Our customers are small job shops that mark wood, plastics and coated parts, singly and in short runs. We need a 40 W CO2 laser marking station, complete with its own bench, that one operator can set up and run.

1. Mark a 254 x 254 mm field without moving the work, at 1.5 m/s, with lines under 0.8 mm wide.
2. Use our stock flat-field lens: M85x1 thread, focus 348 mm below its seating face, full field at ±21° of beam.
3. Take work from flat sheet to 250 mm high. The marking area must be open on at least two sides, for long pieces.
4. Work surface 850 to 1,050 mm high, carrying 1,000 N spread over it.
5. Focusing must work against 800 N, its own moving load included. It must need no more than 50 N of effort from the operator and stay where it is left.
6. The station stands in a closed room as a Class 4 laser (IEC 60825-1). It needs a key, an emergency stop and a link to the room's door. A visible warning must come at least 5 s before any beam, with no beam if the warning has failed. Restart by hand only.
7. One 115 V, 15 A outlet for everything, 1,300 W at most. Two shifts a day in rooms up to 25 °C, without pausing to cool.
8. Floor space 2,300 x 1,100 mm with everything pulled out and the screen in use; height 2,000 mm; mass 250 kg.
9. An EIA-310 19-inch bay with 12 units free in a row. A 15-inch VESA 75 screen, and a keyboard within reach but off the work surface.
10. 25 stations a year. Unit cost up to $18,000, laser included; tooling up to $2,000 in all.
11. We saw, weld, mill, turn and assemble in house. Local suppliers offer sheet metal, castings, mouldings, extrusions, printed parts, gears, circuit boards and coatings.

**Design reasoning**

## What the brief fixes

The lens sets the geometry. Its seat must stand 348 mm above the work, so work from 0 to 250 mm high needs the seat from 348 to 598 mm above the bench. The field follows from the angle, if the focal length is 348 mm too: 2 x 348 x 0.367 rad = 255 mm.

Load cases:
- 1,000 N on the top
- 800 N on the focusing drive
- a hand leaning on whatever overhangs
- a drive wound hard against its end stops

## Moving the beam, and moving the focus

| Choice | Alternative | Why it loses |
|---|---|---|
| Two scanning mirrors | Belt-driven XY carriage | A 5 mm radius at 1.5 m/s needs 1.5²/0.005 = 450 m/s² |
| Raise the laser and head | Raise the work table | 1,000 N of work alone exceeds the 800 N drive |
| Laser lying lengthwise | Laser upright on the head | The raised head's roof is at 1,740 mm; a 460 mm tube makes 2,200 |
| Both columns right of the field | A column on each side of it | Closes the left side to long work |
| Handwheel | Motor lift | Adds motor, drive and limit switches to a setting made once a job |

The laser therefore lies on a platform in front of two columns, and its head overhangs the left of the bench. The seat travels from 328 to 636 mm above the top. That focuses on the bare surface and on work up to 288 mm high.

## Lifting an overhung platform by hand

The moving load is about 51 kg, or 500 N. Two Tr16x4 screws, 440 mm apart, lift it. One shaft couples their worm jacks, so they stay in step.

- **Ratio:** the belt gives 60:16, the worms 4:20 and the screw 4 mm. One turn lifts 60/16 x 4/20 x 4 = 3 mm.
- **Hand force:** I assume 26% efficiency. At the 61 mm handle radius, 800 x 3 / (2π x 61 x 0.26) = 24 N.
- **Holding:** the screw's lead angle is atan(4/14π) = 5.2°. It holds by itself if friction stays above about 0.09. Grease can take it lower, so two spring plungers press acetal pins on the cross shaft's right coupling, with about 31 N each. At an assumed friction of 0.2 they drag with 2 x 31 x 0.2 x 12 = 149 N mm, against 800 x 0.8/2π = 102 N mm from the load. They are screwed in until the drag is 0.15 N m; the hand then needs about 33 N.
- **Strength:** all 800 N on one 11.5 mm root gives 7.7 MPa.
- **End stops:** a slip clutch set to 1.2 N m limits the force there to about 4 kN, even at 42% efficiency. All of it on one stop collar's M6 screw gives 4,000/20.1 = 199 MPa, against a proof stress of 580 MPa for grade 8.8.

The guides are the tight spot. The load overhangs them by about 57 N m, and each rail's two blocks are 137 mm apart. The upper pair is pulled off with 57/0.137 = 416 N. I put 360 N of that on the left block, because the head hangs on that side. The block is rated at 1,380 N in that direction, a factor of 3.8. At 800 N of thrust, or with 150 N of a hand on the front rail, I estimate 2.2 to 2.4. Blocks only 77 mm apart would leave 1.3 to 1.4 there, so ears on the back plate reach up to the upper blocks, and rails and columns are 60 mm longer for it.

## Turning the beam

The Y mirror weighs 5.9 g and turns with a 30 g rotor, together about 8.5 x 10⁻⁷ kg m². The motor's 0.15 N m peak brings them to its rated 1,430°/s in about 0.15 ms, so the 21° across the field take about 21/1,430 = 15 ms. The mirrors are 25 mm wide. At the steepest angle they show 25 x cos 55.5° = 14.2 mm to a 10.5 mm beam.

The expander earns its place through line width. An ideal 10.5 mm beam focuses to 1.27 x 0.0106 x 348/10.5 = 0.45 mm. The unexpanded 3.5 mm beam would give 1.3 mm.

A closed path runs from the laser's window to the lens. A turned beam tube centres upright, spacer, adapter and head on one axis, and dowels set the head plumb.

## Heat without water

The laser takes 48 V x 15 A = 720 W and gives 40 W of light, so 680 W is heat. A 24 W fan moving about 0.05 m³/s warms that air by 680/(1.2 x 1,005 x 0.05) = 11 K. Foam at the sides and top of the hood sends the air between the fins. A chiller would need its own share of the outlet.

The scanner drivers sit in a closed head and can take 15 V x 5.4 A = 81 W. An 11 mm thick aluminium angle spreads their heat into the roof and end wall. A thermostat pauses the job at 55 °C, 30 K above the room. Under a bare roof, which sheds about 6 W, the head would hold only 68 W. The finned heat sink on the roof is rated at 1.0 K/W in still air. With its fins 27 K above the room it sheds 27 W, so the head holds about 68 - 6 + 27 = 89 W.

## No warning, no beam

The emergency stop and the door socket lie in both channels of a safety relay. Its monitored start needs the start button released and the contactor dropped. One contact feeds the contactor for the laser and scanner supplies. The other lights the beacon, and six seconds later offers the shutter to the controller. That feed returns through a contact in the beacon, so a dark beacon keeps the shutter shut.

The solenoid's 0.03 N m easily swings a blade whose weight needs 0.001 N m. A sensor enables the laser only with the blade wide open, so the blade never takes the beam.

## A bench that stays under 250 kg

The frame is 50 x 50 x 3 tube. With 1,000 N at the middle of one 924 mm rail, stress is 1,000 x 924/4/7,900 = 29 MPa. A 12 mm aluminium top weighs 32 kg. Steel of that thickness weighs 93 kg and would bring the station to about 284 kg. The top's two plates meet over the middle cross rail, which carries both edges; a seam 34 mm further left would leave the left plate's edge free.

## Materials and processes for 25 a year

The tooling limit rules out moulds and dies.

| Pieces | Material | Process, and what it asks |
|---|---|---|
| Frame | S235 | Sawn, welded, powder coated; vents in closed tubes |
| Top, deck, back plate | 6061-T6 | Routed from 12 mm plate |
| Columns | 6061-T6 | Sawn flat bar, milled; edges tapped in jigs |
| Most head and beam parts | 6061-T6 | Mostly milled or turned, and anodised black; corner radii to suit cutters |
| Worms | 42CrMo4 | Turned, hardened, ground; undercuts at bearing shoulders |
| Worm wheels, also the nuts | Phosphor bronze | Turned, threaded, hobbed |
| Drawer, hood, case cover | DC01, 1.5 mm | Laser cut, folded |
| Fan duct | PA12 | Printed; needs no tool |

Laser, expander, mirror motors, lens, heat sink, guide rails, lift screws, bearings, supplies and safety relay are bought.

## Leads, assembly and service

Power, data and pulse leads hang behind the bench in free loops, with P-clips taking their pull. This costs less than a cable chain and suits an occasional 308 mm move.

Assembly order:
1. Weld, drill and coat the frame; fit the tops.
2. Hang the jacks, brake, cross shaft and hand drive.
3. Bolt on the columns and wind in the screws.
4. Fit the platform's back plate, lock the screw sockets, then add the deck.
5. Mount the laser and head, built up on their own base.
6. Fit the control unit, drawer and screen.

For beam centring, the hood's lid lifts off and its end wall slides towards the head. The control unit's earth lead has a loop, so it stays on while the unit is lifted over the front rail and out.

## Check against the brief

| Need | Verdict |
|---|---|
| 254 mm field | Not shown yet: 255 mm if the focal length is 348 mm; to be confirmed from the lens's data before release |
| 1.5 m/s; lines under 0.8 mm | To be tested; 0.45 mm for an ideal beam |
| M85x1 lens | Met: M85x1 ring; mirrors turning ±10.5° give ±21° of beam |
| Work 0 to 250 mm, two sides open | Met: 0 to 288 mm; front open, and left once the screen and its leads are swung aside |
| Surface height; 1,000 N | Met: 945 mm; 29 MPa in the rail, about 53 with 800 N of lift on it too, against 235 for S235 |
| 800 N focusing, 50 N at the hand, holds | To be tested; 24 N estimated, 33 N with the brake; guide factor 2.2 |
| Class 4 functions | Missed until the interlock board's circuit, which times the six-second warning, is drawn; then to be tested |
| One outlet, 1,300 W | To be tested; 850 W from the supplies at an assumed 88%, plus 265 W for computer and screen, make about 1,230 W |
| Two shifts without a pause | To be tested; at full scanning load the head can hold about 89 W at 25 °C, against 81 W; the laser tube's own temperature is still to be worked out from the fan's flow through its fins |
| 2,300 x 1,100 x 2,000 mm | Met: about 1,950 x 910 x 1,805 with the head raised |
| 250 kg | About 223 kg estimated; to be weighed |
| 12 rack units, VESA 75, keyboard | Met: 14 units free in a row; keyboard in a drawer |
| $18,000; $2,000 tooling | Not costed: bought parts, suppliers' work and shop hours must be priced before release; hand lift, free cable loops, printed duct and lack of moulds serve it |

Other weak spots:
- The lift screws are uncovered above the top. Bellows between the top and the sockets aren't in the model yet and must be added.
- The screen's lead crosses the rack bay about 235 mm behind the rails and must be moved for deeper equipment; at the computer's shelf, 345 mm is the limit.

The model that follows shows the interlock board without its circuit. That holds up its release, because nothing else makes the beam wait for the warning.

design.py (build123d, millimetres) builds the pieces and their assembly, and ends with product, the parts list, where each made piece names the folder of its shop programs. Its other words: bodies: what moves as one, the first standing still; joins: how the copies of a body hold; joints: a tree, each at 0 in the pose drawn; loose: taken away before the rest moves; stops: copies that meet at the end of a range; couples: gears, screws, belts and cables; cables: drawn only; order: each copy with the way it comes from, and how far; show: about six seconds of the product at work; beside: lies by the product; carries: the load of its use; yearly: how many are made in a year; spec: the ratings, loads, sizes and flows of such a product; drives: what moves each axis; tools: tool points with their payload. Part 1 of 5:

FILE: design.py
"""Open-frame 40 W CO2 laser marking station: welded bench, hand-cranked lift, two-mirror scan head."""

import math
from functools import cache

from build123d import *


RIGHT, LEFT, BACK, FRONT, UP, DOWN = (1, 0, 0), (-1, 0, 0), (0, 1, 0), (0, -1, 0), (0, 0, 1), (0, 0, -1)
BOTH = (-1, 1)
CUT = Mode.SUBTRACT
ON_FLOOR = (Align.CENTER, Align.CENTER, Align.MIN)
HERE = Location()
ALONG_X, ALONG_Y, TO_FRONT, TO_LEFT, OVER = Rot(0, 90, 0), Rot(-90, 0, 0), Rot(90, 0, 0), Rot(0, -90, 0), Rot(180, 0, 0)

# Metric screws
CAP, BUTTON, SUNK, GRUB = "ISO4762", "ISO7380", "ISO10642", "ISO4026"
PITCH = {3: 0.5, 4: 0.7, 5: 0.8, 6: 1, 8: 1.25, 10: 1.5, 12: 1.75}
TAP_DRILL = {3: 2.5, 4: 3.3, 5: 4.2, 6: 5, 8: 6.8, 10: 8.5, 12: 10.2}
CLEARANCE = {3: 3.4, 4: 4.5, 5: 5.5, 6: 6.6, 8: 9, 10: 11}
CAP_HEAD = {3: 5.5, 4: 7, 5: 8.5, 6: 10, 8: 13, 10: 16}
BUTTON_HEAD = {3: 5.7, 4: 7.6, 5: 9.5, 6: 10.5, 8: 14}
COUNTERBORE = {3: 6.5, 4: 7.5, 5: 9.5, 6: 11, 8: 14.5}
HEX_KEY = {3: 2, 4: 2.5, 5: 3, 6: 4, 8: 5, 10: 6}
SUNK_HEAD = 2.24
DRILL_POINT = 0.3
LEAD_IN = 0.5


def facing(point, way):
    return Location(Plane(origin=point, z_dir=way))


class Screws:
    """Like screws: heads at points, facing one way or several, repeated in each frame."""

    def __init__(self, kind, d, length, points, way, frames=(HERE,)):
        self.kind, self.d, self.length = kind, d, length
        ways = way if isinstance(way, list) else [way] * len(points)
        self.spots = [facing(p, w) for p, w in zip(points, ways)]
        self.places = [frame * spot for frame in frames for spot in self.spots]


# Bench
BENCH_L, BENCH_D, BENCH_H = 1560, 630, 945
TUBE, TUBE_WALL, TUBE_R = 50, 3, 5
TOP_T, TOP_SEAM, SEAM_GAP = 12, 561, 0.5  # the seam lies over the middle cross rail
FRAME_H = BENCH_H - TOP_T
RACK_BAY = 486  # EIA-310 asks 483.4 between the legs; the rest is room for welding and coat
SHELF_BAY = BENCH_L - RACK_BAY - 3 * TUBE
CROSS_L = BENCH_D - 2 * TUBE
FOOT_H, FOOT_PLATE_T, FOOT_THREAD = 33, 12, 12
LEG_L = FRAME_H - TUBE - FOOT_H - FOOT_PLATE_T
LEG_X = (TUBE / 2, 1.5 * TUBE + RACK_BAY, BENCH_L - TUBE / 2)
LEG_Y = (TUBE / 2, BENCH_D - TUBE / 2)
LEGS = [(x, y) for x in LEG_X for y in LEG_Y]
RACK_X, SHELF_X = TUBE + RACK_BAY / 2, BENCH_L - TUBE - SHELF_BAY / 2
TOP_RAIL_Z, LOW_RAIL_Z = FRAME_H - TUBE / 2, 312
SHELF_Z, SHELF_T, PC_SHELF_D, SHELF_LIP = 312, 3, 210, 18
VENT_D = 4.5  # lets the gas out of a tube while it is welded
LONG_RAILS = [Pos(BENCH_L / 2, y, TOP_RAIL_Z) * Rot(0, 0, turn) for y, turn in zip(LEG_Y, (0, 180))]
RIVET_NUT_D, RIVET_NUT_HEAD, RIVET_NUT_L = 9, 12, 14
TOP_SCREWS = Screws(SUNK, 6, 25, [(BENCH_L / 2 + s * x, y, BENCH_H) for x in (153, 353, 680) for s in BOTH for y in LEG_Y], UP)

# Rack rails to EIA-310
RACK_UNIT, RACK_UNITS, RACK_HOLES, RACK_COLUMNS, RACK_OPENING = 44.45, 17, (6.35, 22.225, 38.1), 465, 452
RACK_Y, RACK_Z, RACK_T, RACK_DEPTH = 25, 125, 3, 20
RACK_H = RACK_UNIT * RACK_UNITS
RACK_RAILS = [Pos(TUBE, RACK_Y, RACK_Z), Pos(TUBE + RACK_BAY, RACK_Y, RACK_Z + RACK_H) * Rot(0, 180, 0)]

# Keyboard drawer, two rack units high
SHEET = 1.5
SHELL_W, SHELL_D, SHELL_H, SHELL_EARS, EAR_SLOT = 444, 310, 88, 482, 8.5  # with its screws' heads it passes an opening of 450
DRAWER = Pos(RACK_X, RACK_Y, RACK_Z + 14 * RACK_UNIT)
DRAWER_OUT, DRAWER_TRAVEL = 166, 200
SLIDE_L, SLIDE_H, SLIDE_T, SLIDE_Z = 300, 36, 13.2, 43  # half-inch slides take up 12.7 to 13.5 a side
TRAY_W, TRAY_D, TRAY_Z, TRAY_H = SHELL_W - 2 * SHEET - 2 * SLIDE_T, 290, 9, 74
FACE_W, FACE_Z, FACE_H, FACE_LIP = 443, 7, 80, 12
LOCK_D, LOCK_Z = 19, 58
LOCK_L, CAM_L, CAM_W, CAM_T = 16, 32, 16, 2
TRAY = Pos(0, -DRAWER_OUT, 0)
SLIDES = [Pos(-SHELL_W / 2 + SHEET, 0, SLIDE_Z), Pos(SHELL_W / 2 - SHEET, 0, SLIDE_Z) * Rot(0, 180, 0)]
SLIDE_HOLES = (45, 235)
RACK_SCREWS = Screws(BUTTON, 5, 10, [(s * RACK_COLUMNS / 2, -SHEET, u * RACK_UNIT + RACK_HOLES[1]) for s in BOTH for u in (0, 1)], FRONT, [DRAWER])
SLIDE_SCREWS = Screws(BUTTON, 4, 4, [(s * SHELL_W / 2, y, SLIDE_Z) for s in BOTH for y in SLIDE_HOLES], [LEFT] * 2 + [RIGHT] * 2, [DRAWER])
TRAY_SCREWS = Screws(BUTTON, 4, 6, [(s * (TRAY_W / 2 - SHEET), y, SLIDE_Z) for s in BOTH for y in (45, 130)], [RIGHT] * 2 + [LEFT] * 2, [DRAWER * TRAY])
LOCK = Pos(0, -SHEET, LOCK_Z) * TO_FRONT
CAM_SCREWS = Screws(BUTTON, 4, 8, [(0, 0, -LOCK_L - CAM_T)], DOWN, [DRAWER * TRAY * LOCK])

# Columns; their origin is the middle of the front edge at the foot
LIFT_X, COLUMN_SPAN, COLUMN_Y = 1033, 734, 497
COLUMN_W, COLUMN_D, COLUMN_H, COLUMN_T, WEB_Y = 135, 70, 675, 20, 40
WEB_W = COLUMN_W - 2 * COLUMN_T
COLUMNS = [Pos(LIFT_X + s * COLUMN_SPAN / 2, COLUMN_Y, BENCH_H) for s in BOTH]
FLANGES = [Pos(WEB_W / 2, 0, 0), Pos(-WEB_W / 2, 0, COLUMN_H) * Rot(0, 180, 0)]
ANGLE_LEG, ANGLE_T, ANGLE_L = 50, 6, 80  # foot angle behind the web
GUIDE_D, GUIDE_Y, GUIDE_Z, GUIDE_L, GUIDE_BASE, GUIDE_FOOT, GUIDE_WEB = 15.9, 15, 137, 525, 40, 5, 8  # 5/8 inch shaft
STOP_W, STOP_D, STOP_H, STOP_EAR, STOP_NOSE, STOP_R = 80, 36, 12, 14, 32, 7
STOPS = [Pos(0, WEB_Y - STOP_D, z) for z in (GUIDE_Z - STOP_H, GUIDE_Z + GUIDE_L)]
CARRIAGE_W, CARRIAGE_L, CARRIAGE_BACK, CARRIAGE_D, CARRIAGE_HOLES = 63.5, 44.5, 22, 35, (54, 28.6)
CARRIAGE_Z = (407, 544)  # two blocks on each rail, set far apart to take the platform's overhang
FLANGE_ENDS = [(s * (COLUMN_W - COLUMN_T) / 2, y) for s in BOTH for y in (15, 55)]
BEACON_Y, BEACON_D, BEACON_BASE, BEACON_LENS, BEACON_CAP = 103, 56, 108, 52, 12
BEACON_PLATE_T, BEACON_PLATE_D, BEACON_THREAD = 6, 133, 48
WEB_SCREWS = Screws(CAP, 6, 25, [(s * (COLUMN_W / 2 - 7), WEB_Y + COLUMN_T / 2, 45 + 195 * k) for s in BOTH for k in range(4)], [LEFT] * 4 + [RIGHT] * 4, COLUMNS)
COLUMN_BOLTS = Screws(CAP, 8, 30, [(x, y, -TOP_T) for x, y in FLANGE_ENDS], DOWN, COLUMNS)
ANGLE_SCREWS = Screws(CAP, 6, 25, [(s * 25, WEB_Y + COLUMN_T + ANGLE_T, 29) for s in BOTH], BACK, COLUMNS)
ANGLE_BOLTS = Screws(CAP, 6, 16, [(s * 25, WEB_Y + COLUMN_T + 30, ANGLE_T) for s in BOTH], UP, COLUMNS)
GUIDE_SCREWS = Screws(CAP, 4, 16, [(s * 15, WEB_Y - GUIDE_FOOT, GUIDE_Z + 30 + 155 * k) for s in BOTH for k in range(4)], FRONT, COLUMNS)
STOP_SCREWS = Screws(CAP, 5, 25, [(s * 30, WEB_Y - STOP_EAR, stop.position.Z + STOP_H / 2) for s in BOTH for stop in STOPS], FRONT, COLUMNS)
BEACON_PLATE_SCREWS = Screws(BUTTON, 8, 20, [(x, y, COLUMN_H + BEACON_PLATE_T) for x, y in FLANGE_ENDS], UP, COLUMNS[:1])
BEACON_SCREWS = Screws(SUNK, 4, 16, [(s * 18, BEACON_Y, COLUMN_H) for s in BOTH], DOWN, COLUMNS[:1])

# Platform
DECK_Z, PLATE_T, PLATFORM_L, PLATFORM_H = 1464, 12, 1120, 112
PROFILE, PROFILE_Y, PROFILE_SLOT, PROFILE_LIP = 40, 245, 8.2, 4
BACK_Y = COLUMN_Y + GUIDE_Y - CARRIAGE_BACK - PLATE_T
DECK_Y, DECK_END, BRACKET_KNEE = PROFILE_Y + PROFILE, 493, 425
BAR_D, BAR_H = 20, 30  # carries the slotted rail
PLATFORM_Z = DECK_Z - PLATFORM_H
EAR_W, EAR_H, EAR_R = 76, 84, 7  # ears of the back plate rise through the deck to the upper carriages
CARRIAGE_SLOT = 86
BACK_PLATE, DECK = Pos(LIFT_X, BACK_Y, PLATFORM_Z), Pos(LIFT_X, DECK_Y, DECK_Z - PLATE_T)
FRONT_BAR, FRONT_RAIL = Pos(LIFT_X, DECK_Y, DECK_Z - PLATE_T - BAR_H), Pos(LIFT_X, PROFILE_Y + PROFILE / 2, DECK_Z - PROFILE / 2)
BRACKETS = [Pos(x, PROFILE_Y, PLATFORM_Z) for x in (LIFT_X - PLATFORM_L / 2 - PLATE_T, LIFT_X + PLATFORM_L / 2)]
BRACKET_HOLES = [(PROFILE_Y + PROFILE / 2, DECK_Z - PROFILE / 2), (DECK_Y + BAR_D / 2, DECK_Z - PLATE_T - BAR_H / 2), (BRACKET_KNEE, DECK_Z - PLATE_T / 2), (BACK_Y + PLATE_T / 2, PLATFORM_Z + 18), (BACK_Y + PLATE_T / 2, PLATFORM_Z + 70)]
CARRIAGE_SCREWS = Screws(BUTTON, 5, 20, [(a * CARRIAGE_HOLES[0] / 2, BACK_Y - COLUMN_Y, z + (CARRIAGE_L + b * CARRIAGE_HOLES[1]) / 2) for z in CARRIAGE_Z for b in BOTH for a in BOTH], FRONT, COLUMNS)
DECK_SCREWS = Screws(SUNK, 5, 25, [(LIFT_X + s * x, y, DECK_Z) for s in BOTH for x in (100, 290, 480) for y in (DECK_Y + BAR_D / 2, BACK_Y + PLATE_T / 2)], UP)
PROFILE_SCREWS = Screws(BUTTON, 8, 55, [(LIFT_X + 514 * k, PROFILE_Y, DECK_Z - PROFILE / 2) for k in (-1, 0, 1)], FRONT)
BRACKET_SCREWS = Screws(BUTTON, 6, 25, [(LIFT_X + s * (PLATFORM_L / 2 + PLATE_T), y, z) for s in BOTH for y, z in BRACKET_HOLES], [LEFT] * 5 + [RIGHT] * 5)
STRIP, STRIP_L, STRIP_H = Pos(1205, 383, DECK_Z - PLATE_T), 210, 42
STRIP_SCREWS = Screws(CAP, 4, 12, [(s * (STRIP_L / 2 + 8), 0, -4) for s in BOTH], DOWN, [STRIP])

# P-clips take the pull of the hanging leads: place and bore
CLIP_W, CLIP_T = 12, 2
CLIPS = {
    "data": (Pos(763, BACK_Y + PLATE_T / 2, PLATFORM_Z) * OVER, 11), "harness": (Pos(1300, BACK_Y + PLATE_T / 2, PLATFORM_Z) * OVER, 13),
    "beacon": (COLUMNS[0] * Pos(-11, WEB_Y + COLUMN_T, 370) * ALONG_Y, 6),
}
CLIP_SCREWS = Screws(BUTTON, 4, 10, [(0, 0, CLIP_T)], UP, [place for place, _ in CLIPS.values()])

# Worm jacks under the top; their origin is where the screw meets its underside
SCREW_SPAN, SCREW_Y, SCREW_D, SCREW_LEAD, SCREW_ROOT = 440, BACK_Y + PLATE_T / 2, 16, 4, 11.5
SCREW_ANGLE, SCREW_PD, NUT_CORE, NUT_PD, NUT_MAJOR = 30, 14, 12, 14.2, 16.7  # Tr16x4 to ISO 2904, the nut in class 7H
LIFT_DOWN, LIFT_UP = 236, 72
JACKS = [Pos(LIFT_X + s * SCREW_SPAN / 2, SCREW_Y, FRAME_H) for s in BOTH]
JACK_W, JACK_FRONT, JACK_BACK, JACK_H, JACK_ROOM, JACK_PASSAGE, TOP_PASSAGE = 80, 54, 34, 72, 49, 17, 26
MODULE, WHEEL_TEETH, WORM_STARTS, WORM_PD, WORM_L, WHEEL_FACE, BACKLASH, PRESSURE = 2, 20, 4, 22, 32, 14, 0.3, 20
LEAD_ANGLE = math.degrees(math.asin(WORM_STARTS * MODULE / WORM_PD))
WHEEL_PD = MODULE * WHEEL_TEETH / math.cos(math.radians(LEAD_ANGLE))
WORM_LEAD = WORM_STARTS * math.pi * WHEEL_PD / WHEEL_TEETH
WORM_Y, WORM_Z, WORM_STUB = -32.5, -35, 27
SHAFT_D, SHAFT_SHOULDER, SHAFT_FLAT, PRESS, SLIP = 12, 16, 1, 0.01, 0.03
SEAT_D, SLIP_BORE, END_FLOAT = SHAFT_D + PRESS, SHAFT_D + SLIP, 0.1
BEARING_OD, BEARING_W = 28, 8  # 6001
HUB_D, RADIAL_OD, RADIAL_W, RADIAL_Z = 25, 52, 15, -22  # 6205; it also takes the nut's pull on the lower stop
THRUST_OD, THRUST_W, THRUST_Z = 42, 11, -56  # 51105
THRUST_SEAT = 3  # the seat holds only the standing washer; the cage and the turning washer, as wide as it, run free
CAP_FLANGE, CAP_FLANGE_T, CAP_WEB = 58, 2, 6
NUT_RELIEF = 12  # the top of the wheel's bore has no thread
NUT_CHAMFER = (JACK_PASSAGE - NUT_CORE) / 2  # at both ends of the thread, to beyond its root
GUARD_D, GUARD_WALL, GUARD_Z, GUARD_L = 24, 1.5, -62, 330
COVER_W, COVER_T, COVER_BORE, COVER_HOLES = 40, 3, 22, [(a * 14.5, b * 14.5) for a in BOTH for b in BOTH]
SCREW_STUD, SCREW_STUD_L, WASHER_T, LOCK_NUT_T, COLLAR_D, COLLAR_T = 10, 22, 2, 5, 19, 6
SCREW_L = LIFT_DOWN + LIFT_UP - GUARD_Z
ROD_D, ROD_Z, ROD_L, ROD_STUD, ROD_STUD_L = 19, LIFT_DOWN + WASHER_T + LOCK_NUT_T, 148, 12, 18
SOCKET_D, SOCKET_H, SOCKET_Z = 52, 52, ROD_Z + ROD_L
SOCKET_FLOOR = PLATFORM_Z - FRAME_H - SOCKET_Z
WORMS = [JACKS[0] * Pos(0, WORM_Y, WORM_Z) * ALONG_X, JACKS[1] * Pos(0, WORM_Y, WORM_Z) * Rot(0, 0, 180) * ALONG_X]
WORM_SEATS = [Pos(s * JACK_W / 2, WORM_Y, WORM_Z) * Rot(0, s * 90, 0) for s in BOTH]
JACK_SCREWS = Screws(SUNK, 6, 25, [(s * 34, y, TOP_T) for s in BOTH for y in (-7, 26)], UP, JACKS)
COVER_SCREWS = Screws(BUTTON, 4, 10, [(s * (JACK_W / 2 + COVER_T), WORM_Y + a, WORM_Z + b) for s in BOTH for a, b in COVER_HOLES], [LEFT] * 4 + [RIGHT] * 4, JACKS)
GUARD_SCREWS = Screws(GRUB, 5, 20, [(0, GUARD_D / 2 + 20, GUARD_Z - 5)], BACK, JACKS)
END_SCREWS = Screws(CAP, 6, 16, [(0, 0, LIFT_DOWN - SCREW_L - COLLAR_T)], DOWN, JACKS)
# The fork takes rolled plate up to 0.5 off its thickness: the screw's head passes the front cheek and draws the plate onto the rear one
SOCKET_FORK, FORK_LEAD_IN = (-PLATE_T / 2 - 1, PLATE_T / 2), 1
SOCKET_SCREWS = Screws(CAP, 8, 25, [(0, -PLATE_T / 2, SOCKET_Z + SOCKET_FLOOR + 12)], FRONT, JACKS)
ROD_SCREWS = Screws(GRUB, 5, 16, [(0, ROD_STUD / 2 + 16, SOCKET_Z + 10)], BACK, JACKS)

# Hand drive: wheel, HTD 5M belt and cross shaft; a turn lifts the platform by 3
CRANK_Y, CRANK_Z, HANDWHEEL_D, HANDWHEEL_HUB = 132, 824, 140, 24
HANGER_X, HANGER_T, HANGER_W, HANGER_DROP, HANGER_PITCH, HANGER_SLIDE, SPARE_HANGER_X = 864, 20, 100, 45, 74, 4, 102
BELT_PITCH, BELT_W, BELT_T, BIG_TEETH, SMALL_TEETH, PULLEY_W = 5, 15, 1.2, 60, 16, 22
DRIVE_HUB, PULLEY_HUB, CLUTCH_L, SET_SCREW_IN = 32, 9, 24, 4.5  # the small pulley sits on a slip clutch
BUSH_OD, BUSH_L, BUSH_FLANGE, BUSH_FLANGE_T, BUSH_GRIP = 18, 12, 24, 3, 0.04  # flanged bush to ISO 2795
HANDWHEEL_X = HANGER_X - BUSH_FLANGE_T - END_FLOAT - HANDWHEEL_HUB
PULLEY_X = HANGER_X + HANGER_T + BUSH_FLANGE_T + END_FLOAT + PULLEY_HUB + PULLEY_W / 2
CRANK = Pos(0, CRANK_Y, CRANK_Z)
LINE = Pos(0, SCREW_Y + WORM_Y, FRAME_H + WORM_Z)
CRANK_L = PULLEY_X + PULLEY_W / 2 - HANDWHEEL_X
CRANK_D = SHAFT_D - SLIP  # the bushes' bores close to 12 H7 as they are pressed in, so the play comes off the shaft
COUPLING_D, COUPLING_L, COUPLING_X = 24, 30, (SCREW_SPAN - JACK_W) / 2 - WORM_STUB
CROSS_SHAFT_L = 2 * COUPLING_X - 2
HANGER = CRANK * Pos(HANGER_X, 0, 0)
COUPLINGS = [LINE * Pos(LIFT_X + s * COUPLING_X, 0, 0) for s in BOTH]
BIG_PULLEY, SMALL_PULLEY = CRANK * Pos(PULLEY_X, 0, 0) * Rot(0, 0, 180) * ALONG_X, LINE * Pos(PULLEY_X, 0, 0) * ALONG_X
ON_FLAT = SHAFT_D / 2 - SHAFT_FLAT
HANGER_SCREWS = Screws(CAP, 8, 20, [(HANGER_X + HANGER_T / 2, CRANK_Y + s * HANGER_PITCH / 2, BENCH_H - 8) for s in BOTH], UP)
COUPLING_SCREWS = Screws(GRUB, 5, 6, [(s * 8, 0, -ON_FLAT - 6) for s in BOTH], DOWN, COUPLINGS)
CRANK_SCREWS = Screws(GRUB, 5, 10, [(x, 0, -ON_FLAT - 10) for x in (HANDWHEEL_X + HANDWHEEL_HUB / 2, PULLEY_X - PULLEY_W / 2 - PULLEY_HUB + SET_SCREW_IN)], DOWN, [CRANK])
PULLEY_SCREWS = Screws(GRUB, 5, 10, [(PULLEY_X + PULLEY_W / 2 + CLUTCH_L - SET_SCREW_IN, 0, -ON_FLAT - 10)], DOWN, [LINE])
# Two spring plungers drag on the right coupling, between its set screws, so that the lift stays where it is left
BRAKE, BRAKE_T, BRAKE_W, BRAKE_DROP, BRAKE_ROOM = COUPLINGS[1], 20, 70, 14, COUPLING_D + 2
PLUNGER_D, PLUNGER_L, PLUNGER_PIN = 12, 22, (6, 2)
PLUNGERS = [BRAKE * facing((0, s * (COUPLING_D + SLIP) / 2, 0), (0, s, 0)) for s in BOTH]
BRAKE_SCREWS = Screws(SUNK, 6, 25, [(0, s * 24, BENCH_H - BRAKE.position.Z) for s in BOTH], UP, [BRAKE])

# Laser rail; its origin lies under the beam, at the head end of the base plate's upper face
BASE_L, BASE_W, BASE_T, BEAM_H = 705, 220, 16, 73
RAIL = Pos(387, PROFILE_Y + BASE_W / 2, DECK_Z + BASE_T)
UPRIGHT_T, UPRIGHT_H, GUSSET_L, GUSSET_H, GUSSET_T, GUSSET_Y = 20, 156, 90, 100, 12, 95
SPACER_T, SPACER_W, ADAPTER_T, ADAPTER_W, BEAM_BORE = 47, 75, 23, 80, 26
NOTCH_W, NOTCH_H, NOTCH_R, TIE_HOLES = 86, 25, 7, [(s * 6, UPRIGHT_H - 8) for s in BOTH]
SPACER_HOLE_D, SPACER_HOLE_L = 2.5, 6
# Dowels are pressed into one piece; the other has a slip hole and a slot in line with it, or two slots where the beam tube centres it
DOWEL_D, DOWEL_L, DOWEL_Y, DOWEL_PLAY, DOWEL_TRAVEL = 8, 20, 75, 0.02, 2
HEAD_DOWELS = [(s * 24, 0) for s in BOTH]  # beside the beam, at each joint from upright to head
HOOD_X, HOOD_L, HOOD_W, HOOD_H, HOOD_FOOT, LID_LIP = 105, 598, 150, 154, 20, 18
HOOD_END = HOOD_X + HOOD_L
TUBE_X, TUBE_L, TUBE_W, TUBE_H = 175, 460, 140, 130
FINS, FIN_PITCH, FIN_T, FIN_END, TUBE_CORE, DRIVER_W, DRIVER_H = 15, 8, 2.5, 12, 56, 80, 127
# Closed-cell foam leaves the fan's air no way but between the fins: a liner on each side lies on their tips, and a baffle shuts the room above them
LINER_T, LINER_Z, BAFFLE_T, BAFFLE_SQUEEZE, BAFFLE_NOTCH = 5, (4, 120), 10, 1, 7
BAFFLE_X = TUBE_X + TUBE_L / 2
NOSE_D, NOSE_L, NOSE_RING, NOSE_SEAT = 26, 5, 2, (31.5, 1.6)  # an O-ring seals round the tube's window
UPRIGHT_DOWELS, TUBE_DOWELS = [(UPRIGHT_T / 2, s * DOWEL_Y) for s in BOTH], [(TUBE_X + x, 0) for x in (80, TUBE_L - 80)]
EXPANDER_X, EXPANDER_L, EXPANDER_D = 41, 112, 48
# The beam tube shuts the beam in from the expander to the head, and centres spacer, adapter and head on the upright
BEAM_TUBE_D, BEAM_TUBE_BORE, PILOT_L, FOAM_T, FOAM_GAP = BEAM_BORE - SLIP, 18, 4, 4, 2.8
BEAM_TUBE_X = -SPACER_T - ADAPTER_T - PILOT_L
BEAM_TUBE_L = EXPANDER_X - FOAM_GAP - BEAM_TUBE_X
# The mount slides on the shutter housing, 1 each way, which shifts the expanded beam by 2 to centre it on the mirrors
MOUNT_X, MOUNT_T, MOUNT_W, MOUNT_H, MOUNT_PLAY = 133, 16, 80, 140, 1
MOUNT_WASHER_D, MOUNT_WASHER_T = 15, 2  # DIN 7349
# The shutter housing keeps the cooling air off the tube's window and the expander's lens
SHUTTER_X, SHUTTER_ROOM, SHUTTER_WALL = MOUNT_X + MOUNT_T, 16, 4
SHUTTER_ARM, SHUTTER_SWING, SHUTTER_HUB, BLADE_W, BLADE_T, BLADE_X = 45, 35, 16, 16, 2, 158
SENSOR_D, SENSOR_L, SENSOR_GAP, SENSOR_NUT_T, SENSOR_AT = 8, 30, 1, 4, (-25, -8)  # sees the blade's flag when the shutter is wide open
DUCT_L, DUCT_WALL, DUCT_TAB, FAN_D, FAN_T, FAN_H, FAN_EARS, EAR_T, GUARD_T = 90, 3, 34, 150, 38, 88, 81, 4, 2
INSERT_L = 6
LEAD_SLOT, LEAD_SLOT_X, LEAD_GAP = (60, 20), 672, (42, 10)  # cables and their plugs pass through deck and base; a split grommet shuts the slot
FAN = Pos(HOOD_END + DUCT_L, 0, FAN_H)
SOLENOID = Pos(MOUNT_X, 0, BEAM_H + SHUTTER_ARM)
SENSOR = SOLENOID * Pos(0, *SENSOR_AT)
SENSOR_FACE = BLADE_X - SENSOR_GAP - MOUNT_X
BASE_BOLTS = Screws(CAP, 6, 20, [(x, s * (BASE_W - PROFILE) / 2, -7) for x in (160, 660) for s in BOTH], UP, [RAIL])
UPRIGHT_SCREWS = Screws(CAP, 6, 20, [(UPRIGHT_T / 2, s * y, 7 - BASE_T) for s in BOTH for y in (56, 95)], DOWN, [RAIL])
GUSSET_SCREWS = Screws(BUTTON, 5, 30, [(0, s * GUSSET_Y, z) for s in BOTH for z in (30, 72)], LEFT, [RAIL])
GUSSET_BOLTS = Screws(CAP, 5, 20, [(UPRIGHT_T + 35, s * GUSSET_Y, 6 - BASE_T) for s in BOTH], DOWN, [RAIL])
HEAD_BOLTS = Screws(CAP, 6, 100, [(UPRIGHT_T, a * 26, BEAM_H + b * 18) for a in BOTH for b in BOTH], RIGHT, [RAIL])
SHUTTER_SCREWS = Screws(CAP, 6, 20, [((SHUTTER_X + TUBE_X) / 2, s * 25, 7 - BASE_T) for s in BOTH], DOWN, [RAIL])
MOUNT_SCREWS = Screws(CAP, 5, 30, [(MOUNT_X - MOUNT_WASHER_T, y, z) for y, z in ((-30, 32), (30, 32), (30, 128))], LEFT, [RAIL])
EXPANDER_SCREWS = Screws(GRUB, 6, 12, [(MOUNT_X + MOUNT_T / 2, -EXPANDER_D / 2 - 12, BEAM_H)], FRONT, [RAIL])
SOLENOID_SCREWS = Screws(SUNK, 3, 20, [(MOUNT_X + MOUNT_T, s * 13.5, BEAM_H + SHUTTER_ARM) for s in BOTH], RIGHT, [RAIL])
BLADE_SCREWS = Screws(BUTTON, 3, 6, [(BLADE_X + BLADE_T, s * 4.5, BEAM_H + SHUTTER_ARM) for s in BOTH], RIGHT, [RAIL])
# The tube is fast at its window's end. Its tail slides as it warms: those screws only press disc springs, and are set with thread locker
DISC_BORE, DISC_D, DISC_T, DISC_H, DISC_SEAT = 6.2, 12.5, 0.7, 0.8, 13.5  # DIN 2093 A 12.5, 1 high when free
TUBE_SCREWS, TAIL_SCREWS = (Screws(CAP, 6, 20, [(TUBE_X + x, s * 18, 7 - BASE_T - under) for s in BOTH], DOWN, [RAIL]) for x, under in ((50, 0), (TUBE_L - 50, DISC_H)))
DISCS = [place * Pos(0, 0, -DISC_H) for place in TAIL_SCREWS.places]
HOOD_BOLTS = Screws(BUTTON, 4, 10, [(HOOD_X + x, s * (HOOD_W / 2 - 13), SHEET) for x in (60, 540) for s in BOTH], UP, [RAIL])
HOOD_SCREWS = Screws(BUTTON, 3, 6, [(HOOD_X + x, s * HOOD_W / 2, z) for s in BOTH for x, z in ((35, HOOD_H - 10), (505, HOOD_H - 10), (35, 11))], [FRONT] * 3 + [BACK] * 3, [RAIL])
DUCT_SCREWS = Screws(BUTTON, 3, 6, [(HOOD_END - 22, s * HOOD_W / 2, z) for s in BOTH for z in (44, 124)], [FRONT] * 2 + [BACK] * 2, [RAIL])
FAN_TURNS = (0, 180, 60, 120, 240, 300)  # the two level ears hold the fan on its duct, and all six hold the guard
FAN_HOLES = [(FAN_EARS * math.cos(math.radians(turn)), FAN_EARS * math.sin(math.radians(turn))) for turn in FAN_TURNS]
DUCT_EARS = 2
FAN_LEAD, FAN_LEAD_HOLE, SOFT_GRIP = RAIL * Pos(HOOD_END + DUCT_L - 25, -25, -BASE_T), 9, 0.3
FAN_SCREWS, FAN_GUARD_SCREWS = (Screws(BUTTON, 4, 16, [(x, a, b) for a, b in holes], side, [RAIL * FAN]) for x, side, holes in ((-DUCT_WALL, LEFT, FAN_HOLES[:DUCT_EARS]), (FAN_T + GUARD_T, RIGHT, FAN_HOLES)))
FAN_NUTS = [place * OVER * Pos(0, 0, t + EAR_T) for screws, t in ((FAN_SCREWS, DUCT_WALL), (FAN_GUARD_SCREWS, GUARD_T)) for place in screws.places]

# Scan head; its origin is the middle of the Y mirror, above the lens
HEAD_L, HEAD_W, HEAD_H, HEAD_R, HEAD_COVER_T = 165, 118, 147, 4, 3
HEAD_ENTRY, HEAD_FLOOR, HEAD_WALL, ENTRY_WALL, MIRROR_GAP = 52, 32, 8, 12, 23
HEAD = RAIL * Pos(-SPACER_T - ADAPTER_T - HEAD_ENTRY, -MIRROR_GAP, BEAM_H)
HEAD_LEFT, HEAD_TOP, HEAD_HALF = HEAD_ENTRY - HEAD_L, HEAD_H - HEAD_FLOOR, HEAD_W / 2 - HEAD_COVER_T
WINDOW_R, ENTRY_D, EXIT_D, EXIT_PAST = 10.5, 18, 68, 3  # the exit clears a 14 beam in the corners of the field
GALVO_SEAT, GALVO_SEAT_L, GALVO_FLANGE, GALVO_L, GALVO_SHAFT, GALVO_TIP = 22, 12.5, 38, 70, 9, 3
X_GALVO_Z, Y_GALVO_X, MIRROR_W, MIRROR_T, MIRROR_SWING = 14, -26, 25, 2.5, 10.5
X_MIRROR_L, Y_MIRROR_L = 22, 44
BLOCK_Y, BLOCK_Z, SLIT = (-23, 46), -22, 1.5
BLOCK_DOWEL_D, BLOCK_DOWEL_L, BLOCK_DOWEL_OUT = 6, 16, 6
BLOCK_DOWELS = [(y, X_GALVO_Z + GALVO_SEAT_L / 2) for y in (8.5, 38)]
RELIEF_D = 5.5  # two reliefs in each seat let a motor pass with its mirror on
FINGER_X, FINGER_ROOT, FINGER_SLOT = 15.5, MIRROR_GAP - 5, 6  # a slot frees the finger that clamps the X motor
X_GALVO, Y_GALVO, AT_45 = Pos(0, MIRROR_GAP, X_GALVO_Z), Pos(Y_GALVO_X, 0, 0) * TO_LEFT, Rot(0, 0, 45)
RELIEFS = [galvo * AT_45 * Pos(s * GALVO_SEAT / 2, 0, 0) for galvo in (X_GALVO, Y_GALVO) for s in BOTH]
EXIT = Pos(2, 2, -HEAD_FLOOR)  # the mirrors' faces lie off their axes, and so does the beam
RING_D, RING_H, RING_FLOOR, LENS_THREAD, LENS_D, LENS_H = 94, 12, 3, 85, 90, 5  # lens thread M85x1
PLUG_Z, PLUGS = 81, {25: (-20, 47), 9: (33, 25)}  # D-sub to IEC 60807-3: place across the head, screw spacing
DSUB_FLANGE, JACKPOST_H, JACKPOST_STUD, HOOD_SHOULDER = 1, 5, 8, 22
# The drivers' heat plates lie side by side under a thick angle, whose back lies on the head's roof and end wall; all these joints are greased
SERVO_ANGLE, SERVO_FACING, SERVO_W, SERVO_HEEL = (130, 65, 12), 1, 110, 11
SERVO_L, SERVO_H, SERVO_T = (size - SERVO_FACING for size in SERVO_ANGLE)
SERVO_BRACKET = Pos(HEAD_LEFT + HEAD_WALL, 0, HEAD_TOP - HEAD_WALL) * OVER
SERVO_BOARD_X, SERVO_BOARD_L, SERVO_BOARD_W, HEAT_PLATE_T, SERVO_DECK = 14, 70, 54, 3, 7
SERVO_HOLES, SERVO_HEADER = [(6, -22), (64, 22)], (35, SERVO_DECK + 9, 19)
SERVO_BOARDS = [HEAD * SERVO_BRACKET * Pos(SERVO_BOARD_X, s * (SERVO_BOARD_W - SERVO_W) / 2, SERVO_T) * TO_FRONT for s in BOTH]
# A thermostat beside them pauses the job while the angle is over 55 C
THERMOSTAT, THERMOSTAT_W, THERMOSTAT_L, THERMOSTAT_T, THERMOSTAT_TAB = HEAD * SERVO_BRACKET * Pos(92, 38, SERVO_T), 10, 20, 4.5, 1.3
# A finned heat sink lies on the roof; the screws that draw the angle up hold it too, with their heads between its fins
SINK_L, SINK_BASE, SINK_H, SINK_FINS, SINK_FIN_T = 150, 4, 64, 11, 2
SINK, SINK_PITCH = Pos(HEAD_LEFT + 80, 0, HEAD_TOP), SERVO_W / (SINK_FINS - 1)
HEAD_COVER_SCREWS = Screws(SUNK, 3, 10, [(x, s * HEAD_W / 2, z) for s in BOTH for x in (HEAD_LEFT + 7, HEAD_ENTRY - 7) for z in (7 - HEAD_FLOOR, HEAD_TOP - 7)], [FRONT] * 4 + [BACK] * 4, [HEAD])
BLOCK_SCREWS = Screws(SUNK, 4, 20, [(HEAD_ENTRY, y, X_GALVO_Z + GALVO_SEAT_L / 2) for y in (-17, 20)], RIGHT, [HEAD])
X_CLAMP = Screws(CAP, 5, 50, [(Y_GALVO_X - GALVO_SEAT_L, MIRROR_GAP + 17, X_GALVO_Z + GALVO_SEAT_L / 2)], LEFT, [HEAD])
Y_CLAMP = Screws(CAP, 5, 35, [(Y_GALVO_X - GALVO_SEAT_L / 2, BLOCK_Y[0], -16.5)], FRONT, [HEAD])
RING_SCREWS = Screws(SUNK, 3, 10, [(a * 27, b * 27, -RING_FLOOR) for a in BOTH for b in BOTH], DOWN, [HEAD * EXIT])
SERVO_SCREWS = Screws(BUTTON, 3, 16, [(HEAD_LEFT, y, z) for y, z in ((-38, 92), (0, 92), (38, 92), (0, 51))], LEFT, [HEAD])
ROOF_SCREWS = Screws(CAP, 4, 20, [(HEAD_LEFT + x, s * SERVO_W / 4, HEAD_TOP + SINK_BASE) for x in (35, 80, 125) for s in BOTH], UP, [HEAD])
THERMOSTAT_SCREWS = Screws(CAP, 3, 8, [(0, 0, THERMOSTAT_TAB)], UP, [THERMOSTAT])
DRIVER_SCREWS = Screws(CAP, 3, 12, [(x, SERVO_DECK, z) for x, z in SERVO_HOLES], BACK, SERVO_BOARDS)
PORT_SCREWS = Screws(BUTTON, 3, 6, [(HEAD_LEFT, s * 38, -5) for s in BOTH], LEFT, [HEAD])
JACKPOSTS, PLUG_SCREWS = (Screws(CAP, 3, length, [(HEAD_ENTRY + x, y + s * span / 2, PLUG_Z) for y, span in PLUGS.values() for s in BOTH], RIGHT, [HEAD]) for x, length in ((DSUB_FLANGE, JACKPOST_STUD), (HOOD_SHOULDER, 20)))

# Control unit; its origin is the middle of the front panel's lower edge
CASE_W, CASE_D, CASE_H, PANEL_T, CASE_T, CASE_FOOT, CASE_FLANGE = 420, 405, 260, 3, 2, 8, 30
CASE = Pos(1122, 57, SHELF_Z + CASE_FOOT)
CASE_ENDS = [HERE, Pos(0, CASE_D, 0) * Rot(0, 0, 180)]
CASE_HALF, CASE_TOP = CASE_W / 2 - SHEET, CASE_H - SHEET
SWITCH_D, SWITCH_X, SWITCH_Z, BEZEL = 22, (6, 64, 122), 116, 8
STOP_CONTACTS = (-4, 4)
LAMP_D, LAMP_X, LAMP_Z = 6, [64 + 37 * k for k in range(-2, 3)], 173
CASE_FAN, CASE_FAN_W, CASE_FAN_T, CASE_FAN_HOLES, FILTER_W = Pos(-111, 0, 127), 80, 25, 71.5, 86
PLUG_GRIP = 0.04
# Glands in the rear panel for the controller's lead, the beacon's lead and the harness: each one's thread, the cable that it grips, and its flats
LEAD_GLAND, HARNESS_GLAND = (12, 6, 15), (20, 13, 24)
GLAND_SIZES, GLAND_X, GLAND_Z, GLAND_L, GLAND_NUT_T = (LEAD_GLAND, LEAD_GLAND, HARNESS_GLAND), (-60, 0, 110), 100, 10, 5
INLET_X, INLET_Z, INLET_CUT = -140, 70, (48, 28)
REMOTE_X, REMOTE_D, REMOTE_L, REMOTE_THREAD, REMOTE_H = 55, 16, 10, 12, 13  # remote interlock socket, M12 to IEC 61076-2-101
# Supplies on the case floor: middle, size, spacing of their two screws
UNITS = {
    "Laser supply": ((120, 220), (127, 295, 41), 240), "Scanner supply": ((-5, 285), (97, 159, 50), 120), "Control supply": ((-5, 145), (97, 99, 30), 55),
}
# Top-hat rail to IEC 60715, TH 35-7.5, along its own X
DIN_RAIL, DIN_L, DIN_W, DIN_H, DIN_T, DIN_HAT, DIN_SLOT, DIN_SLOT_PITCH = Pos(-130, 250, CASE_T) * Rot(0, 0, 90), 150, 35, 7.5, 1, 27, (15, 5.2), 25
# What clips on it, side by side between two end brackets: width, length, height, and the poles and tiers of the terminals at each end
ON_RAIL = {"Safety relay": (22.5, 99, 114, 3, 2), "Contactor": (45, 77, 86, 4, 1), "Mains terminals": (41, 90, 42, 5, 2)}
ROW_W, END_BRACKET = sum(width for width, *_ in ON_RAIL.values()), (9.5, 56, 36, 0, 1)
CATCH_T, CATCH_L, CATCH_BARB, CATCH_PLAY = 1.5, 18, 0.6, 0.1
# The mains terminals' poles. The four clamps of a pole are one piece of metal, and the rail joins the three earth poles
LINE_POLE, NEUTRAL_POLE, *EARTH_POLES = range(5)
# The safety relay's terminals: end and number. Two stop channels, start with the contactor's feedback, supply, two contacts
SAFETY = {name: (end, k) for end, names in ((-1, "S11 S12 S21 S22 S33 S34"), (1, "A1 A2 13 14 23 24")) for k, name in enumerate(names.split())}
TERMINAL_PITCH, TIER_L, TIER_H = 11, 14, 10
BOARD_W, BOARD_D, BOARD_T, BOARD_POST = 120, 90, 1.6, 10
BOARD, BOARD_HOLES = Pos(-125, 105, BOARD_POST), [(a * 55, b * 40) for a in BOTH for b in BOTH]
# Keyed headers on the board, no two alike, so that each lead fits only its own: series, the place of pin 1, and the pins' nets (None: a spare pin)
HEADER_PITCH = {"JST XH": 2.5, "JST VH": 3.96, "Micro-Fit": 3}
HEADERS = {
    "supply": ("Micro-Fit", (46, 3), ("VIN", "GND")),
    "key": ("JST VH", (-8, -36), ("KEY", "+24V")),
    "fan": ("JST XH", (-40, -36), ("KEY", "GND")),
    "lamps": ("JST XH", (30, -36), ("L1", "L2", "L3", "L4", "L5", "GND", None)),
    "safety": ("JST XH", (16, 36), ("RUN", "SAFE", "GND", None, None)),
    "beacon": ("JST XH", (0, 36), ("RUN", "GND", "LIT")),
    "controller": ("JST XH", (-20, 36), ("ENABLE", "MARK", "READY", "GND")),
    "platform": ("JST XH", (-44, 36), ("KEY", "COOL", "OPEN", "ENABLE", "SHUTTER", "GND")),
}
CASE_FRAMES = [CASE * end for end in CASE_ENDS]
PANEL_SCREWS = Screws(BUTTON, 4, 8, [(s * x, 0, z) for s in BOTH for x, z in ((111, 14), (111, 246), (197, 55), (197, 205))], FRONT, CASE_FRAMES)
CASE_SCREWS = Screws(BUTTON, 4, 8, [(s * 159, 21, CASE_H) for s in BOTH] + [(s * CASE_W / 2, 21, z) for s in BOTH for z in (22, 238)], [UP] * 2 + [LEFT] * 2 + [RIGHT] * 2, CASE_FRAMES)
FLOOR_SCREWS = Screws(BUTTON, 4, 8, [(s * 159, 21, 0) for s in BOTH], DOWN, CASE_FRAMES)
UNIT_SCREWS = Screws(BUTTON, 4, 6, [(x, y + s * span / 2, 0) for (x, y), _, span in UNITS.values() for s in BOTH], DOWN, [CASE])
DIN_SCREWS = Screws(BUTTON, 4, 8, [(s * (DIN_L - DIN_SLOT_PITCH) / 2, 0, DIN_T) for s in BOTH], UP, [CASE * DIN_RAIL])
BOARD_SCREWS = Screws(BUTTON, 3, 6, [(x, y, BOARD_T) for x, y in BOARD_HOLES], UP, [CASE * BOARD])
CASE_FAN_SCREWS = Screws(CAP, 4, 35, [(a * CASE_FAN_HOLES / 2, PANEL_T + CASE_FAN_T, b * CASE_FAN_HOLES / 2) for a in BOTH for b in BOTH], BACK, [CASE * CASE_FAN])
INLET_SCREWS = Screws(BUTTON, 3, 6, [(INLET_X + s * 30, CASE_D + 2, INLET_Z) for s in BOTH], BACK, [CASE])

# Earth: a stud of its own in each touchable sheet, and a screw in the deck. Sheet, place of the stud's head, thickness
STUD_D, STUD_L, LUG_D, LUG_T, LOCK_WASHER_T = 4, 12, 10, 1, 0.5

STUDS = [
    ("Case floor", CASE * Pos(-180, 325, 0), CASE_T), ("Front panel", CASE * Pos(150, 0, 45) * ALONG_Y, PANEL_T),
    ("Rear panel", CASE * Pos(-100, CASE_D, 125) * TO_FRONT, PANEL_T), ("Rear panel", CASE * Pos(-80, CASE_D - PANEL_T, 45) * ALONG_Y, PANEL_T),
    ("Case cover", CASE * Pos(-120, 300, CASE_H) * OVER, SHEET), ("Shelf", Pos(1080, 545, SHELF_Z - SHELF_T), SHELF_T),
]
DECK_EARTH = STRIP * Pos(60, 45, 0) * OVER
LUGS = [*(place * Pos(0, 0, t) for _, place, t in STUDS), DECK_EARTH]
EARTH_SCREWS = Screws(BUTTON, STUD_D, 10, [(0, 0, LUG_T + LOCK_WASHER_T)], UP, [DECK_EARTH])

# Monitor arm, each link along its own +X
ARM = Pos(115, 585, BENCH_H)
POST_H, LINK_L, LINK_DROP, LINK_H, HUB_H, BOOM_L, BOOM_RISE = 140, 140, 43, 43, 40, 175, 131
ARM_LINK = ARM * Pos(0, 0, POST_H) * Rot(0, 0, 220)
ARM_BOOM = ARM_LINK * Pos(LINK_L, 0, LINK_H - LINK_DROP - 3) * Rot(0, 0, -36)
WRIST = ARM_BOOM * Pos(BOOM_L, 0, HUB_H + BOOM_RISE) * Rot(0, 0, 169.5) * Rot(-6.5, 0, 0)
WRIST_REACH, VESA, MONITOR_W, MONITOR_H, MONITOR_T = 30, 75, 336, 262, 48
MONITOR = WRIST * Pos(0, -WRIST_REACH, 0)
ARM_BOLTS = Screws(CAP, 10, 25, [(0, -25, -TOP_T)], DOWN, [ARM])
VESA_SCREWS = Screws(BUTTON, 4, 10, [(a * VESA / 2, 3, b * VESA / 2) for a in BOTH for b in BOTH], BACK, [MONITOR])

# What stands loose on the bench
RISER, RISER_W, RISER_D, RISER_H, RISER_WALL = Pos(272, 322, BENCH_H), 200, 210, 75, 25
RISER_TAP, RISER_HOLES = 6, [(s * 37, 0) for s in BOTH]
RISER_SCREWS = Screws(CAP, 10, 40, [(0, s * 92, RISER_H + 22) for s in BOTH], UP, [RISER])
COMPUTER_FOOT, PORT_Y = 8, 95
COMPUTER = Pos(182, 412, SHELF_Z + COMPUTER_FOOT)
KEYBOARD = DRAWER * TRAY * Pos(0, 8, TRAY_Z + TRAY_H)
MOUSE = Pos(1305, 185, BENCH_H) * Rot(0, 0, -15)
CONTROLLER, CONTROLLER_SIZE, CONTROLLER_LID = Pos(695, 400, SHELF_Z) * Rot(0, 0, -12), (120, 220, 54), 14
LID_SCREWS = Screws(CAP, 4, 20, [(a * 52, b * 102, CONTROLLER_SIZE[2] + CONTROLLER_LID - 4) for a in BOTH for b in BOTH], UP, [CONTROLLER])
SOCKET_STRIP = Pos(785, LEG_Y[1], LOW_RAIL_Z + TUBE / 2)
PEDAL = Pos(500, 125, 0) * Rot(0, 0, -45)


# Features that many pieces share; each works on the part being built


def block(xs, ys, zs, mode=Mode.ADD):
    with Locations((min(xs), min(ys), min(zs))):
        return Box(abs(xs[1] - xs[0]), abs(ys[1] - ys[0]), abs(zs[1] - zs[0]), align=Align.MIN, mode=mode)


def about(size, middle=0):
    return middle - size / 2, middle + size / 2


def rod(d, start, way, length, mode=Mode.ADD):
    with Locations(facing(start, way)):
        Cylinder(d / 2, length, align=ON_FLOOR, mode=mode)


def outline(points, plane=Plane.XY):
    return plane * Face(Wire.make_polygon(points))


def revolved(profile):
    """The solid that a closed profile of (diameter, z) sweeps about Z."""
    return Solid.revolve(outline([(d / 2, z) for d, z in profile], Plane.XZ), 360, Axis.Z)


def lead_in(d, mouth, way):
    """The chamfer at the mouth of a seat that opens toward way."""
    add(facing(mouth, way) * revolved([(0, 0), (d + 2 * LEAD_IN, 0), (d, -LEAD_IN), (0, -LEAD_IN)]), mode=CUT)


def drill(screws, origin, profile):
    with Locations(*[origin.inverse() * spot for spot in screws.spots]):
        add(revolved(profile), mode=CUT)


def passages(screws, origin=HERE, sink=0, depth=None):
    """Clearance holes, countersunk for countersunk heads, counterbored where the head lies sink below the face."""
    d, depth = CLEARANCE[screws.d], depth or screws.length
    if screws.kind == SUNK:
        head = SUNK_HEAD * screws.d
        mouth = [(0, 0), (head, 0), (d, (d - head) / 2)]
    elif sink:
        mouth = [(0, sink), (COUNTERBORE[screws.d], sink), (COUNTERBORE[screws.d], 0), (d, 0)]
    else:
        mouth = [(0, 0), (d, 0)]
    drill(screws, origin, [*mouth, (d, -depth), (0, -depth)])


def drilled(d, depth):
    return [(0, 0), (d, 0), (d, -depth), (0, -depth - DRILL_POINT * d)]


def blind_thread(d, depth, top=0):
    """A tapped hole that takes a screw to depth, with the tap's run-out and the drill's point."""
    thread, core = depth + 2 * PITCH[d], TAP_DRILL[d]
    floor = thread + 3 * PITCH[d]
    return [(0, top), (d, top), (d, top - thread), (core, top - thread), (core, top - floor), (0, top - floor - DRILL_POINT * core)]


def threads(screws, origin=HERE, past=None):
    """Tapped holes: blind, or running out into the open within past of the screw's tip."""
    d, top = screws.d, 8 if screws.kind == GRUB else 0
    through = [(0, top), (d, top), (d, -screws.length - (past or 0)), (0, -screws.length - (past or 0))]
    drill(screws, origin, blind_thread(d, screws.length) if past is None else through)


def holes_for(screws, origin=HERE, past=0, grip=0):
    """The tapped holes of a bought unit, which begin grip under the screws' heads."""
    ends = [origin.inverse() * spot for spot in screws.spots]
    return [{"male": False, "d": screws.d, "pitch": PITCH[screws.d], "from": tuple((e * Pos(0, 0, -grip)).position), "to": tuple((e * Pos(0, 0, -screws.length - past)).position)} for e in ends]


def folded(points, t, r, plane=Plane.XY):
    """Section of sheet t thick that lies to the left of a line with square corners, bent at the inside radius r."""
    corners = [Vector(p) for p in points]
    ways = [(b - a).normalized() for a, b in zip(corners, corners[1:])]
    lefts = [Vector(-w.Y, w.X) * t for w in ways]
    inner = [corners[0] + lefts[0], *(c + a + b for c, a, b in zip(corners[1:], lefts, lefts[1:])), corners[-1] + lefts[-1]]
    face = Face(Wire.make_polygon([*corners, *inner[::-1]]))
    for k, (a, b) in enumerate(zip(ways, ways[1:]), 1):
        for point, radius in zip((corners[k], inner[k]), (r + t, r) if a.cross(b).Z > 0 else (r, r + t)):
            face = face.fillet_2d(radius, [face.vertices().sort_by_distance(point)[0]])
    return plane * face


def sweep_straight(section, way, span, mode=Mode.ADD):
    """Extrudes a section from one end of span to the other."""
    extrude(Pos(Vector(way) * span[0]) * section, amount=span[1] - span[0], dir=way, mode=mode)


def helical_groove(section, lead, turns, starts=1):
    """Cuts a right-hand groove about Z, a turn at a time; the section is in (radius, z)."""
    turn = Solid.sweep(outline(section, Plane.XZ), Wire([Edge.make_helix(lead, lead, section[0][0], center=(0, 0, section[0][1]))]), is_frenet=True)
    for start in range(starts):
        for parity in (0, 1):
            add([Pos(0, 0, k * lead) * Rot(0, 0, 360 * start / starts) * turn for k in turns if k % 2 == parity], mode=CUT, clean=False)


def square_tube(length, way):
    with BuildSketch(Plane(origin=(0, 0, 0), z_dir=way), mode=Mode.PRIVATE) as section:
        RectangleRounded(TUBE, TUBE, TUBE_R)
        RectangleRounded(TUBE - 2 * TUBE_WALL, TUBE - 2 * TUBE_WALL, TUBE_R - TUBE_WALL, mode=CUT)
    sweep_straight(section.sketch, way, about(length))


# Standard parts


@cache
def make_screw(kind, d, length):
    tip = [(d, 0.1 * d - length), (0.8 * d, -length), (0, -length)]
    top = {CAP: d, BUTTON: 0.55 * d}.get(kind, 0)
    with BuildPart() as screw:
        if kind == CAP:
            add(revolved([(0, top), (0.9 * CAP_HEAD[d], top), (CAP_HEAD[d], 0.9 * top), (CAP_HEAD[d], 0), (d, 0), *tip]))
        elif kind == BUTTON:
            head = BUTTON_HEAD[d]
            with BuildSketch(Plane.XZ):
                with BuildLine():
                    Polyline((head / 2, 0.15 * top), (head / 2, 0), (d / 2, 0), *[(x / 2, z) for x, z in tip], (0, top), (0.4 * d, top))
                    RadiusArc((0.4 * d, top), (head / 2, 0.15 * top), head / 2)
                make_face()
            revolve(axis=Axis.Z)
        elif kind == SUNK:
            add(revolved([(0, 0), (SUNK_HEAD * d, 0), (d, (1 - SUNK_HEAD) * d / 2), *tip]))
        else:
            add(revolved([(0, 0), (d, 0), *tip]))
        with BuildSketch(Plane.XY.offset(top)):
            RegularPolygon({CAP: 0.8 * d, GRUB: d / 2}.get(kind, HEX_KEY[d]) / 2, 6, major_radius=False)
        extrude(amount=-0.4 * d, mode=CUT)
    return screw.part


def screw(screws):
    return make_screw(screws.kind, screws.d, screws.length)


@cache
def make_nut(d, flats, height):
    with BuildPart() as nut:
        with BuildSketch():
            RegularPolygon(flats / 2, 6, major_radius=False)
            Circle(d / 2, mode=CUT)
        extrude(amount=height)
    return nut.part


@cache
def make_ring(bore, outside, height):
    with BuildPart() as ring:
        add(revolved([(bore, 0), (outside, 0), (outside, height), (bore, height)]))
    return ring.part


def make_inner_ring(bore, outside, width):
    return make_ring(bore, bore + 0.32 * (outside - bore), width)


def make_outer_ring(bore, outside, width):
    return make_ring(bore + 0.32 * (outside - bore) + 0.2, outside, width)


@cache
def make_pin(d, length):
    with BuildPart() as pin:
        Cylinder(d / 2, length, align=ON_FLOOR)
        chamfer(pin.edges().filter_by(GeomType.CIRCLE), d / 10)
    return pin.part


@cache
def make_insert(d):
    with BuildPart() as insert:
        add(revolved([(d, 0), (d + 1, 0), (d + 1, -INSERT_L), (d, -INSERT_L)]))
    return insert.part


CLINCH = {3: (4.2, 6.3, 1.5), 4: (5.4, 7.9, 2)}  # hole, body and its height
CLINCH_SHANK = 0.9


@cache
def make_clinch_nut(d):
    hole, body, height = CLINCH[d]
    with BuildPart() as nut:
        add(revolved([(d, -CLINCH_SHANK), (hole, -CLINCH_SHANK), (hole, 0), (body, 0), (body, height), (d, height)]))
    return nut.part


def clinch_holes(screws, origin=HERE):
    hole = CLINCH[screws.d][0]
    drill(screws, origin, [(0, 0), (hole, 0), (hole, -screws.length), (0, -screws.length)])


def stud_holes(sheet, origin):
    for name, place, t in STUDS:
        if name == sheet:
            add(origin.inverse() * place * Solid.make_cylinder(STUD_D / 2, t), mode=CUT)


RIVET_NUT_SEAT = [(RIVET_NUT_HEAD, 0), (RIVET_NUT_D, (RIVET_NUT_D - RIVET_NUT_HEAD) / 2)]


@cache
def make_rivet_nut():
    """As set: its shank is upset behind the tube's wall."""
    bulge = [(RIVET_NUT_D, -TUBE_WALL), (RIVET_NUT_HEAD, -TUBE_WALL), (RIVET_NUT_HEAD, -TUBE_WALL - 1.5), (RIVET_NUT_D, -TUBE_WALL - 2)]
    with BuildPart() as nut:
        add(revolved([*RIVET_NUT_SEAT, *bulge, (RIVET_NUT_D, -RIVET_NUT_L), (TOP_SCREWS.d, -RIVET_NUT_L), (TOP_SCREWS.d, 0)]))
    return nut.part


@cache
def make_cable_clip(d):
    """A P-clip on the face z = 0, with its screw at the origin and its loop along Y."""
    loop = clip_loop(d)
    with BuildPart() as clip:
        with BuildSketch(Plane.XZ):
            with Locations((loop.X, loop.Z)):
                Circle(loop.Z)
            with Locations((-CLIP_W / 2, 0)):
                Rectangle(loop.X + CLIP_W / 2, CLIP_T, align=Align.MIN)
            with Locations((loop.X, loop.Z)):
                Circle(d / 2, mode=CUT)
        extrude(amount=CLIP_W / 2, both=True)
        rod(CLEARANCE[4], (0, 0, 0), UP, CLIP_T, CUT)
    return clip.part


def clip_loop(d):
    return Vector(CLIP_W / 2 + 2 + d / 2, 0, (d + CLIP_T) / 2)


# Bench


@cache
def make_leg():
    with BuildPart() as leg:
        square_tube(LEG_L, UP)
    return leg.part


def mitred_rail(length):
    square_tube(length, RIGHT)
    for s in BOTH:
        sweep_straight(outline([(s * length / 2, -TUBE / 2), (s * length / 2, TUBE / 2), (s * (length / 2 - TUBE), TUBE / 2)]), UP, about(TUBE), CUT)


@cache
def make_long_rail():
    with BuildPart() as rail:
        mitred_rail(BENCH_L)
        drill(TOP_SCREWS, LONG_RAILS[0] * Pos(0, 0, TOP_T), [*RIVET_NUT_SEAT, (RIVET_NUT_D, -RIVET_NUT_L), (0, -RIVET_NUT_L), (0, 0)])
    return rail.part


@cache
def make_end_rail():
    with BuildPart() as rail:
        mitred_rail(BENCH_D)
    return rail.part


def vented_rail(length):
    with BuildPart() as rail:
        square_tube(length, RIGHT)
        rod(VENT_D, (0, 0, 0), DOWN, TUBE, CUT)
    return rail.part


@cache
def make_cross_rail():
    return vented_rail(CROSS_L)


@cache
def make_shelf_rail():
    return vented_rail(SHELF_BAY)


@cache
def make_bay_rail():
    return vented_rail(RACK_BAY)


@cache
def make_foot_plate():
    with BuildPart() as plate:
        with BuildSketch():
            RectangleRounded(TUBE, TUBE, TUBE_R)
            Circle(FOOT_THREAD / 2, mode=CUT)
        extrude(amount=FOOT_PLATE_T)
    return plate.part


@cache
def make_foot():
    with BuildPart() as foot:
        add(revolved([(0, 0), (46, 0), (46, 6), (38, 13), (20, 17), (FOOT_THREAD, 17), (FOOT_THREAD, 70), (0, 70)]))
    return foot.part


@cache
def make_shelf():
    with BuildPart() as shelf:
        with BuildSketch():
            RectangleRounded(SHELF_BAY, CROSS_L, SHELF_T)
        extrude(amount=-SHELF_T)
        stud_holes("Shelf", Pos(SHELF_X, BENCH_D / 2, SHELF_Z))
    return shelf.part


@cache
def make_computer_shelf():
    with BuildPart() as shelf:
        sweep_straight(folded([(0, 0), (-PC_SHELF_D, 0), (-PC_SHELF_D, -SHELF_LIP)], SHELF_T, SHELF_T, Plane.YZ), RIGHT, about(RACK_BAY))
    return shelf.part


@cache
def make_rack_rail():
    with BuildPart() as rail:
        sweep_straight(folded([(0, RACK_DEPTH), (0, 0), ((RACK_BAY - RACK_OPENING) / 2, 0)], RACK_T, RACK_T), UP, (0, RACK_H))
        with BuildSketch(Plane.XZ):
            with Locations(*[((RACK_BAY - RACK_COLUMNS) / 2, u * RACK_UNIT + z) for u in range(RACK_UNITS) for z in RACK_HOLES]):
                Circle(RACK_SCREWS.d / 2)
        extrude(amount=-RACK_T, mode=CUT)
    return rail.part
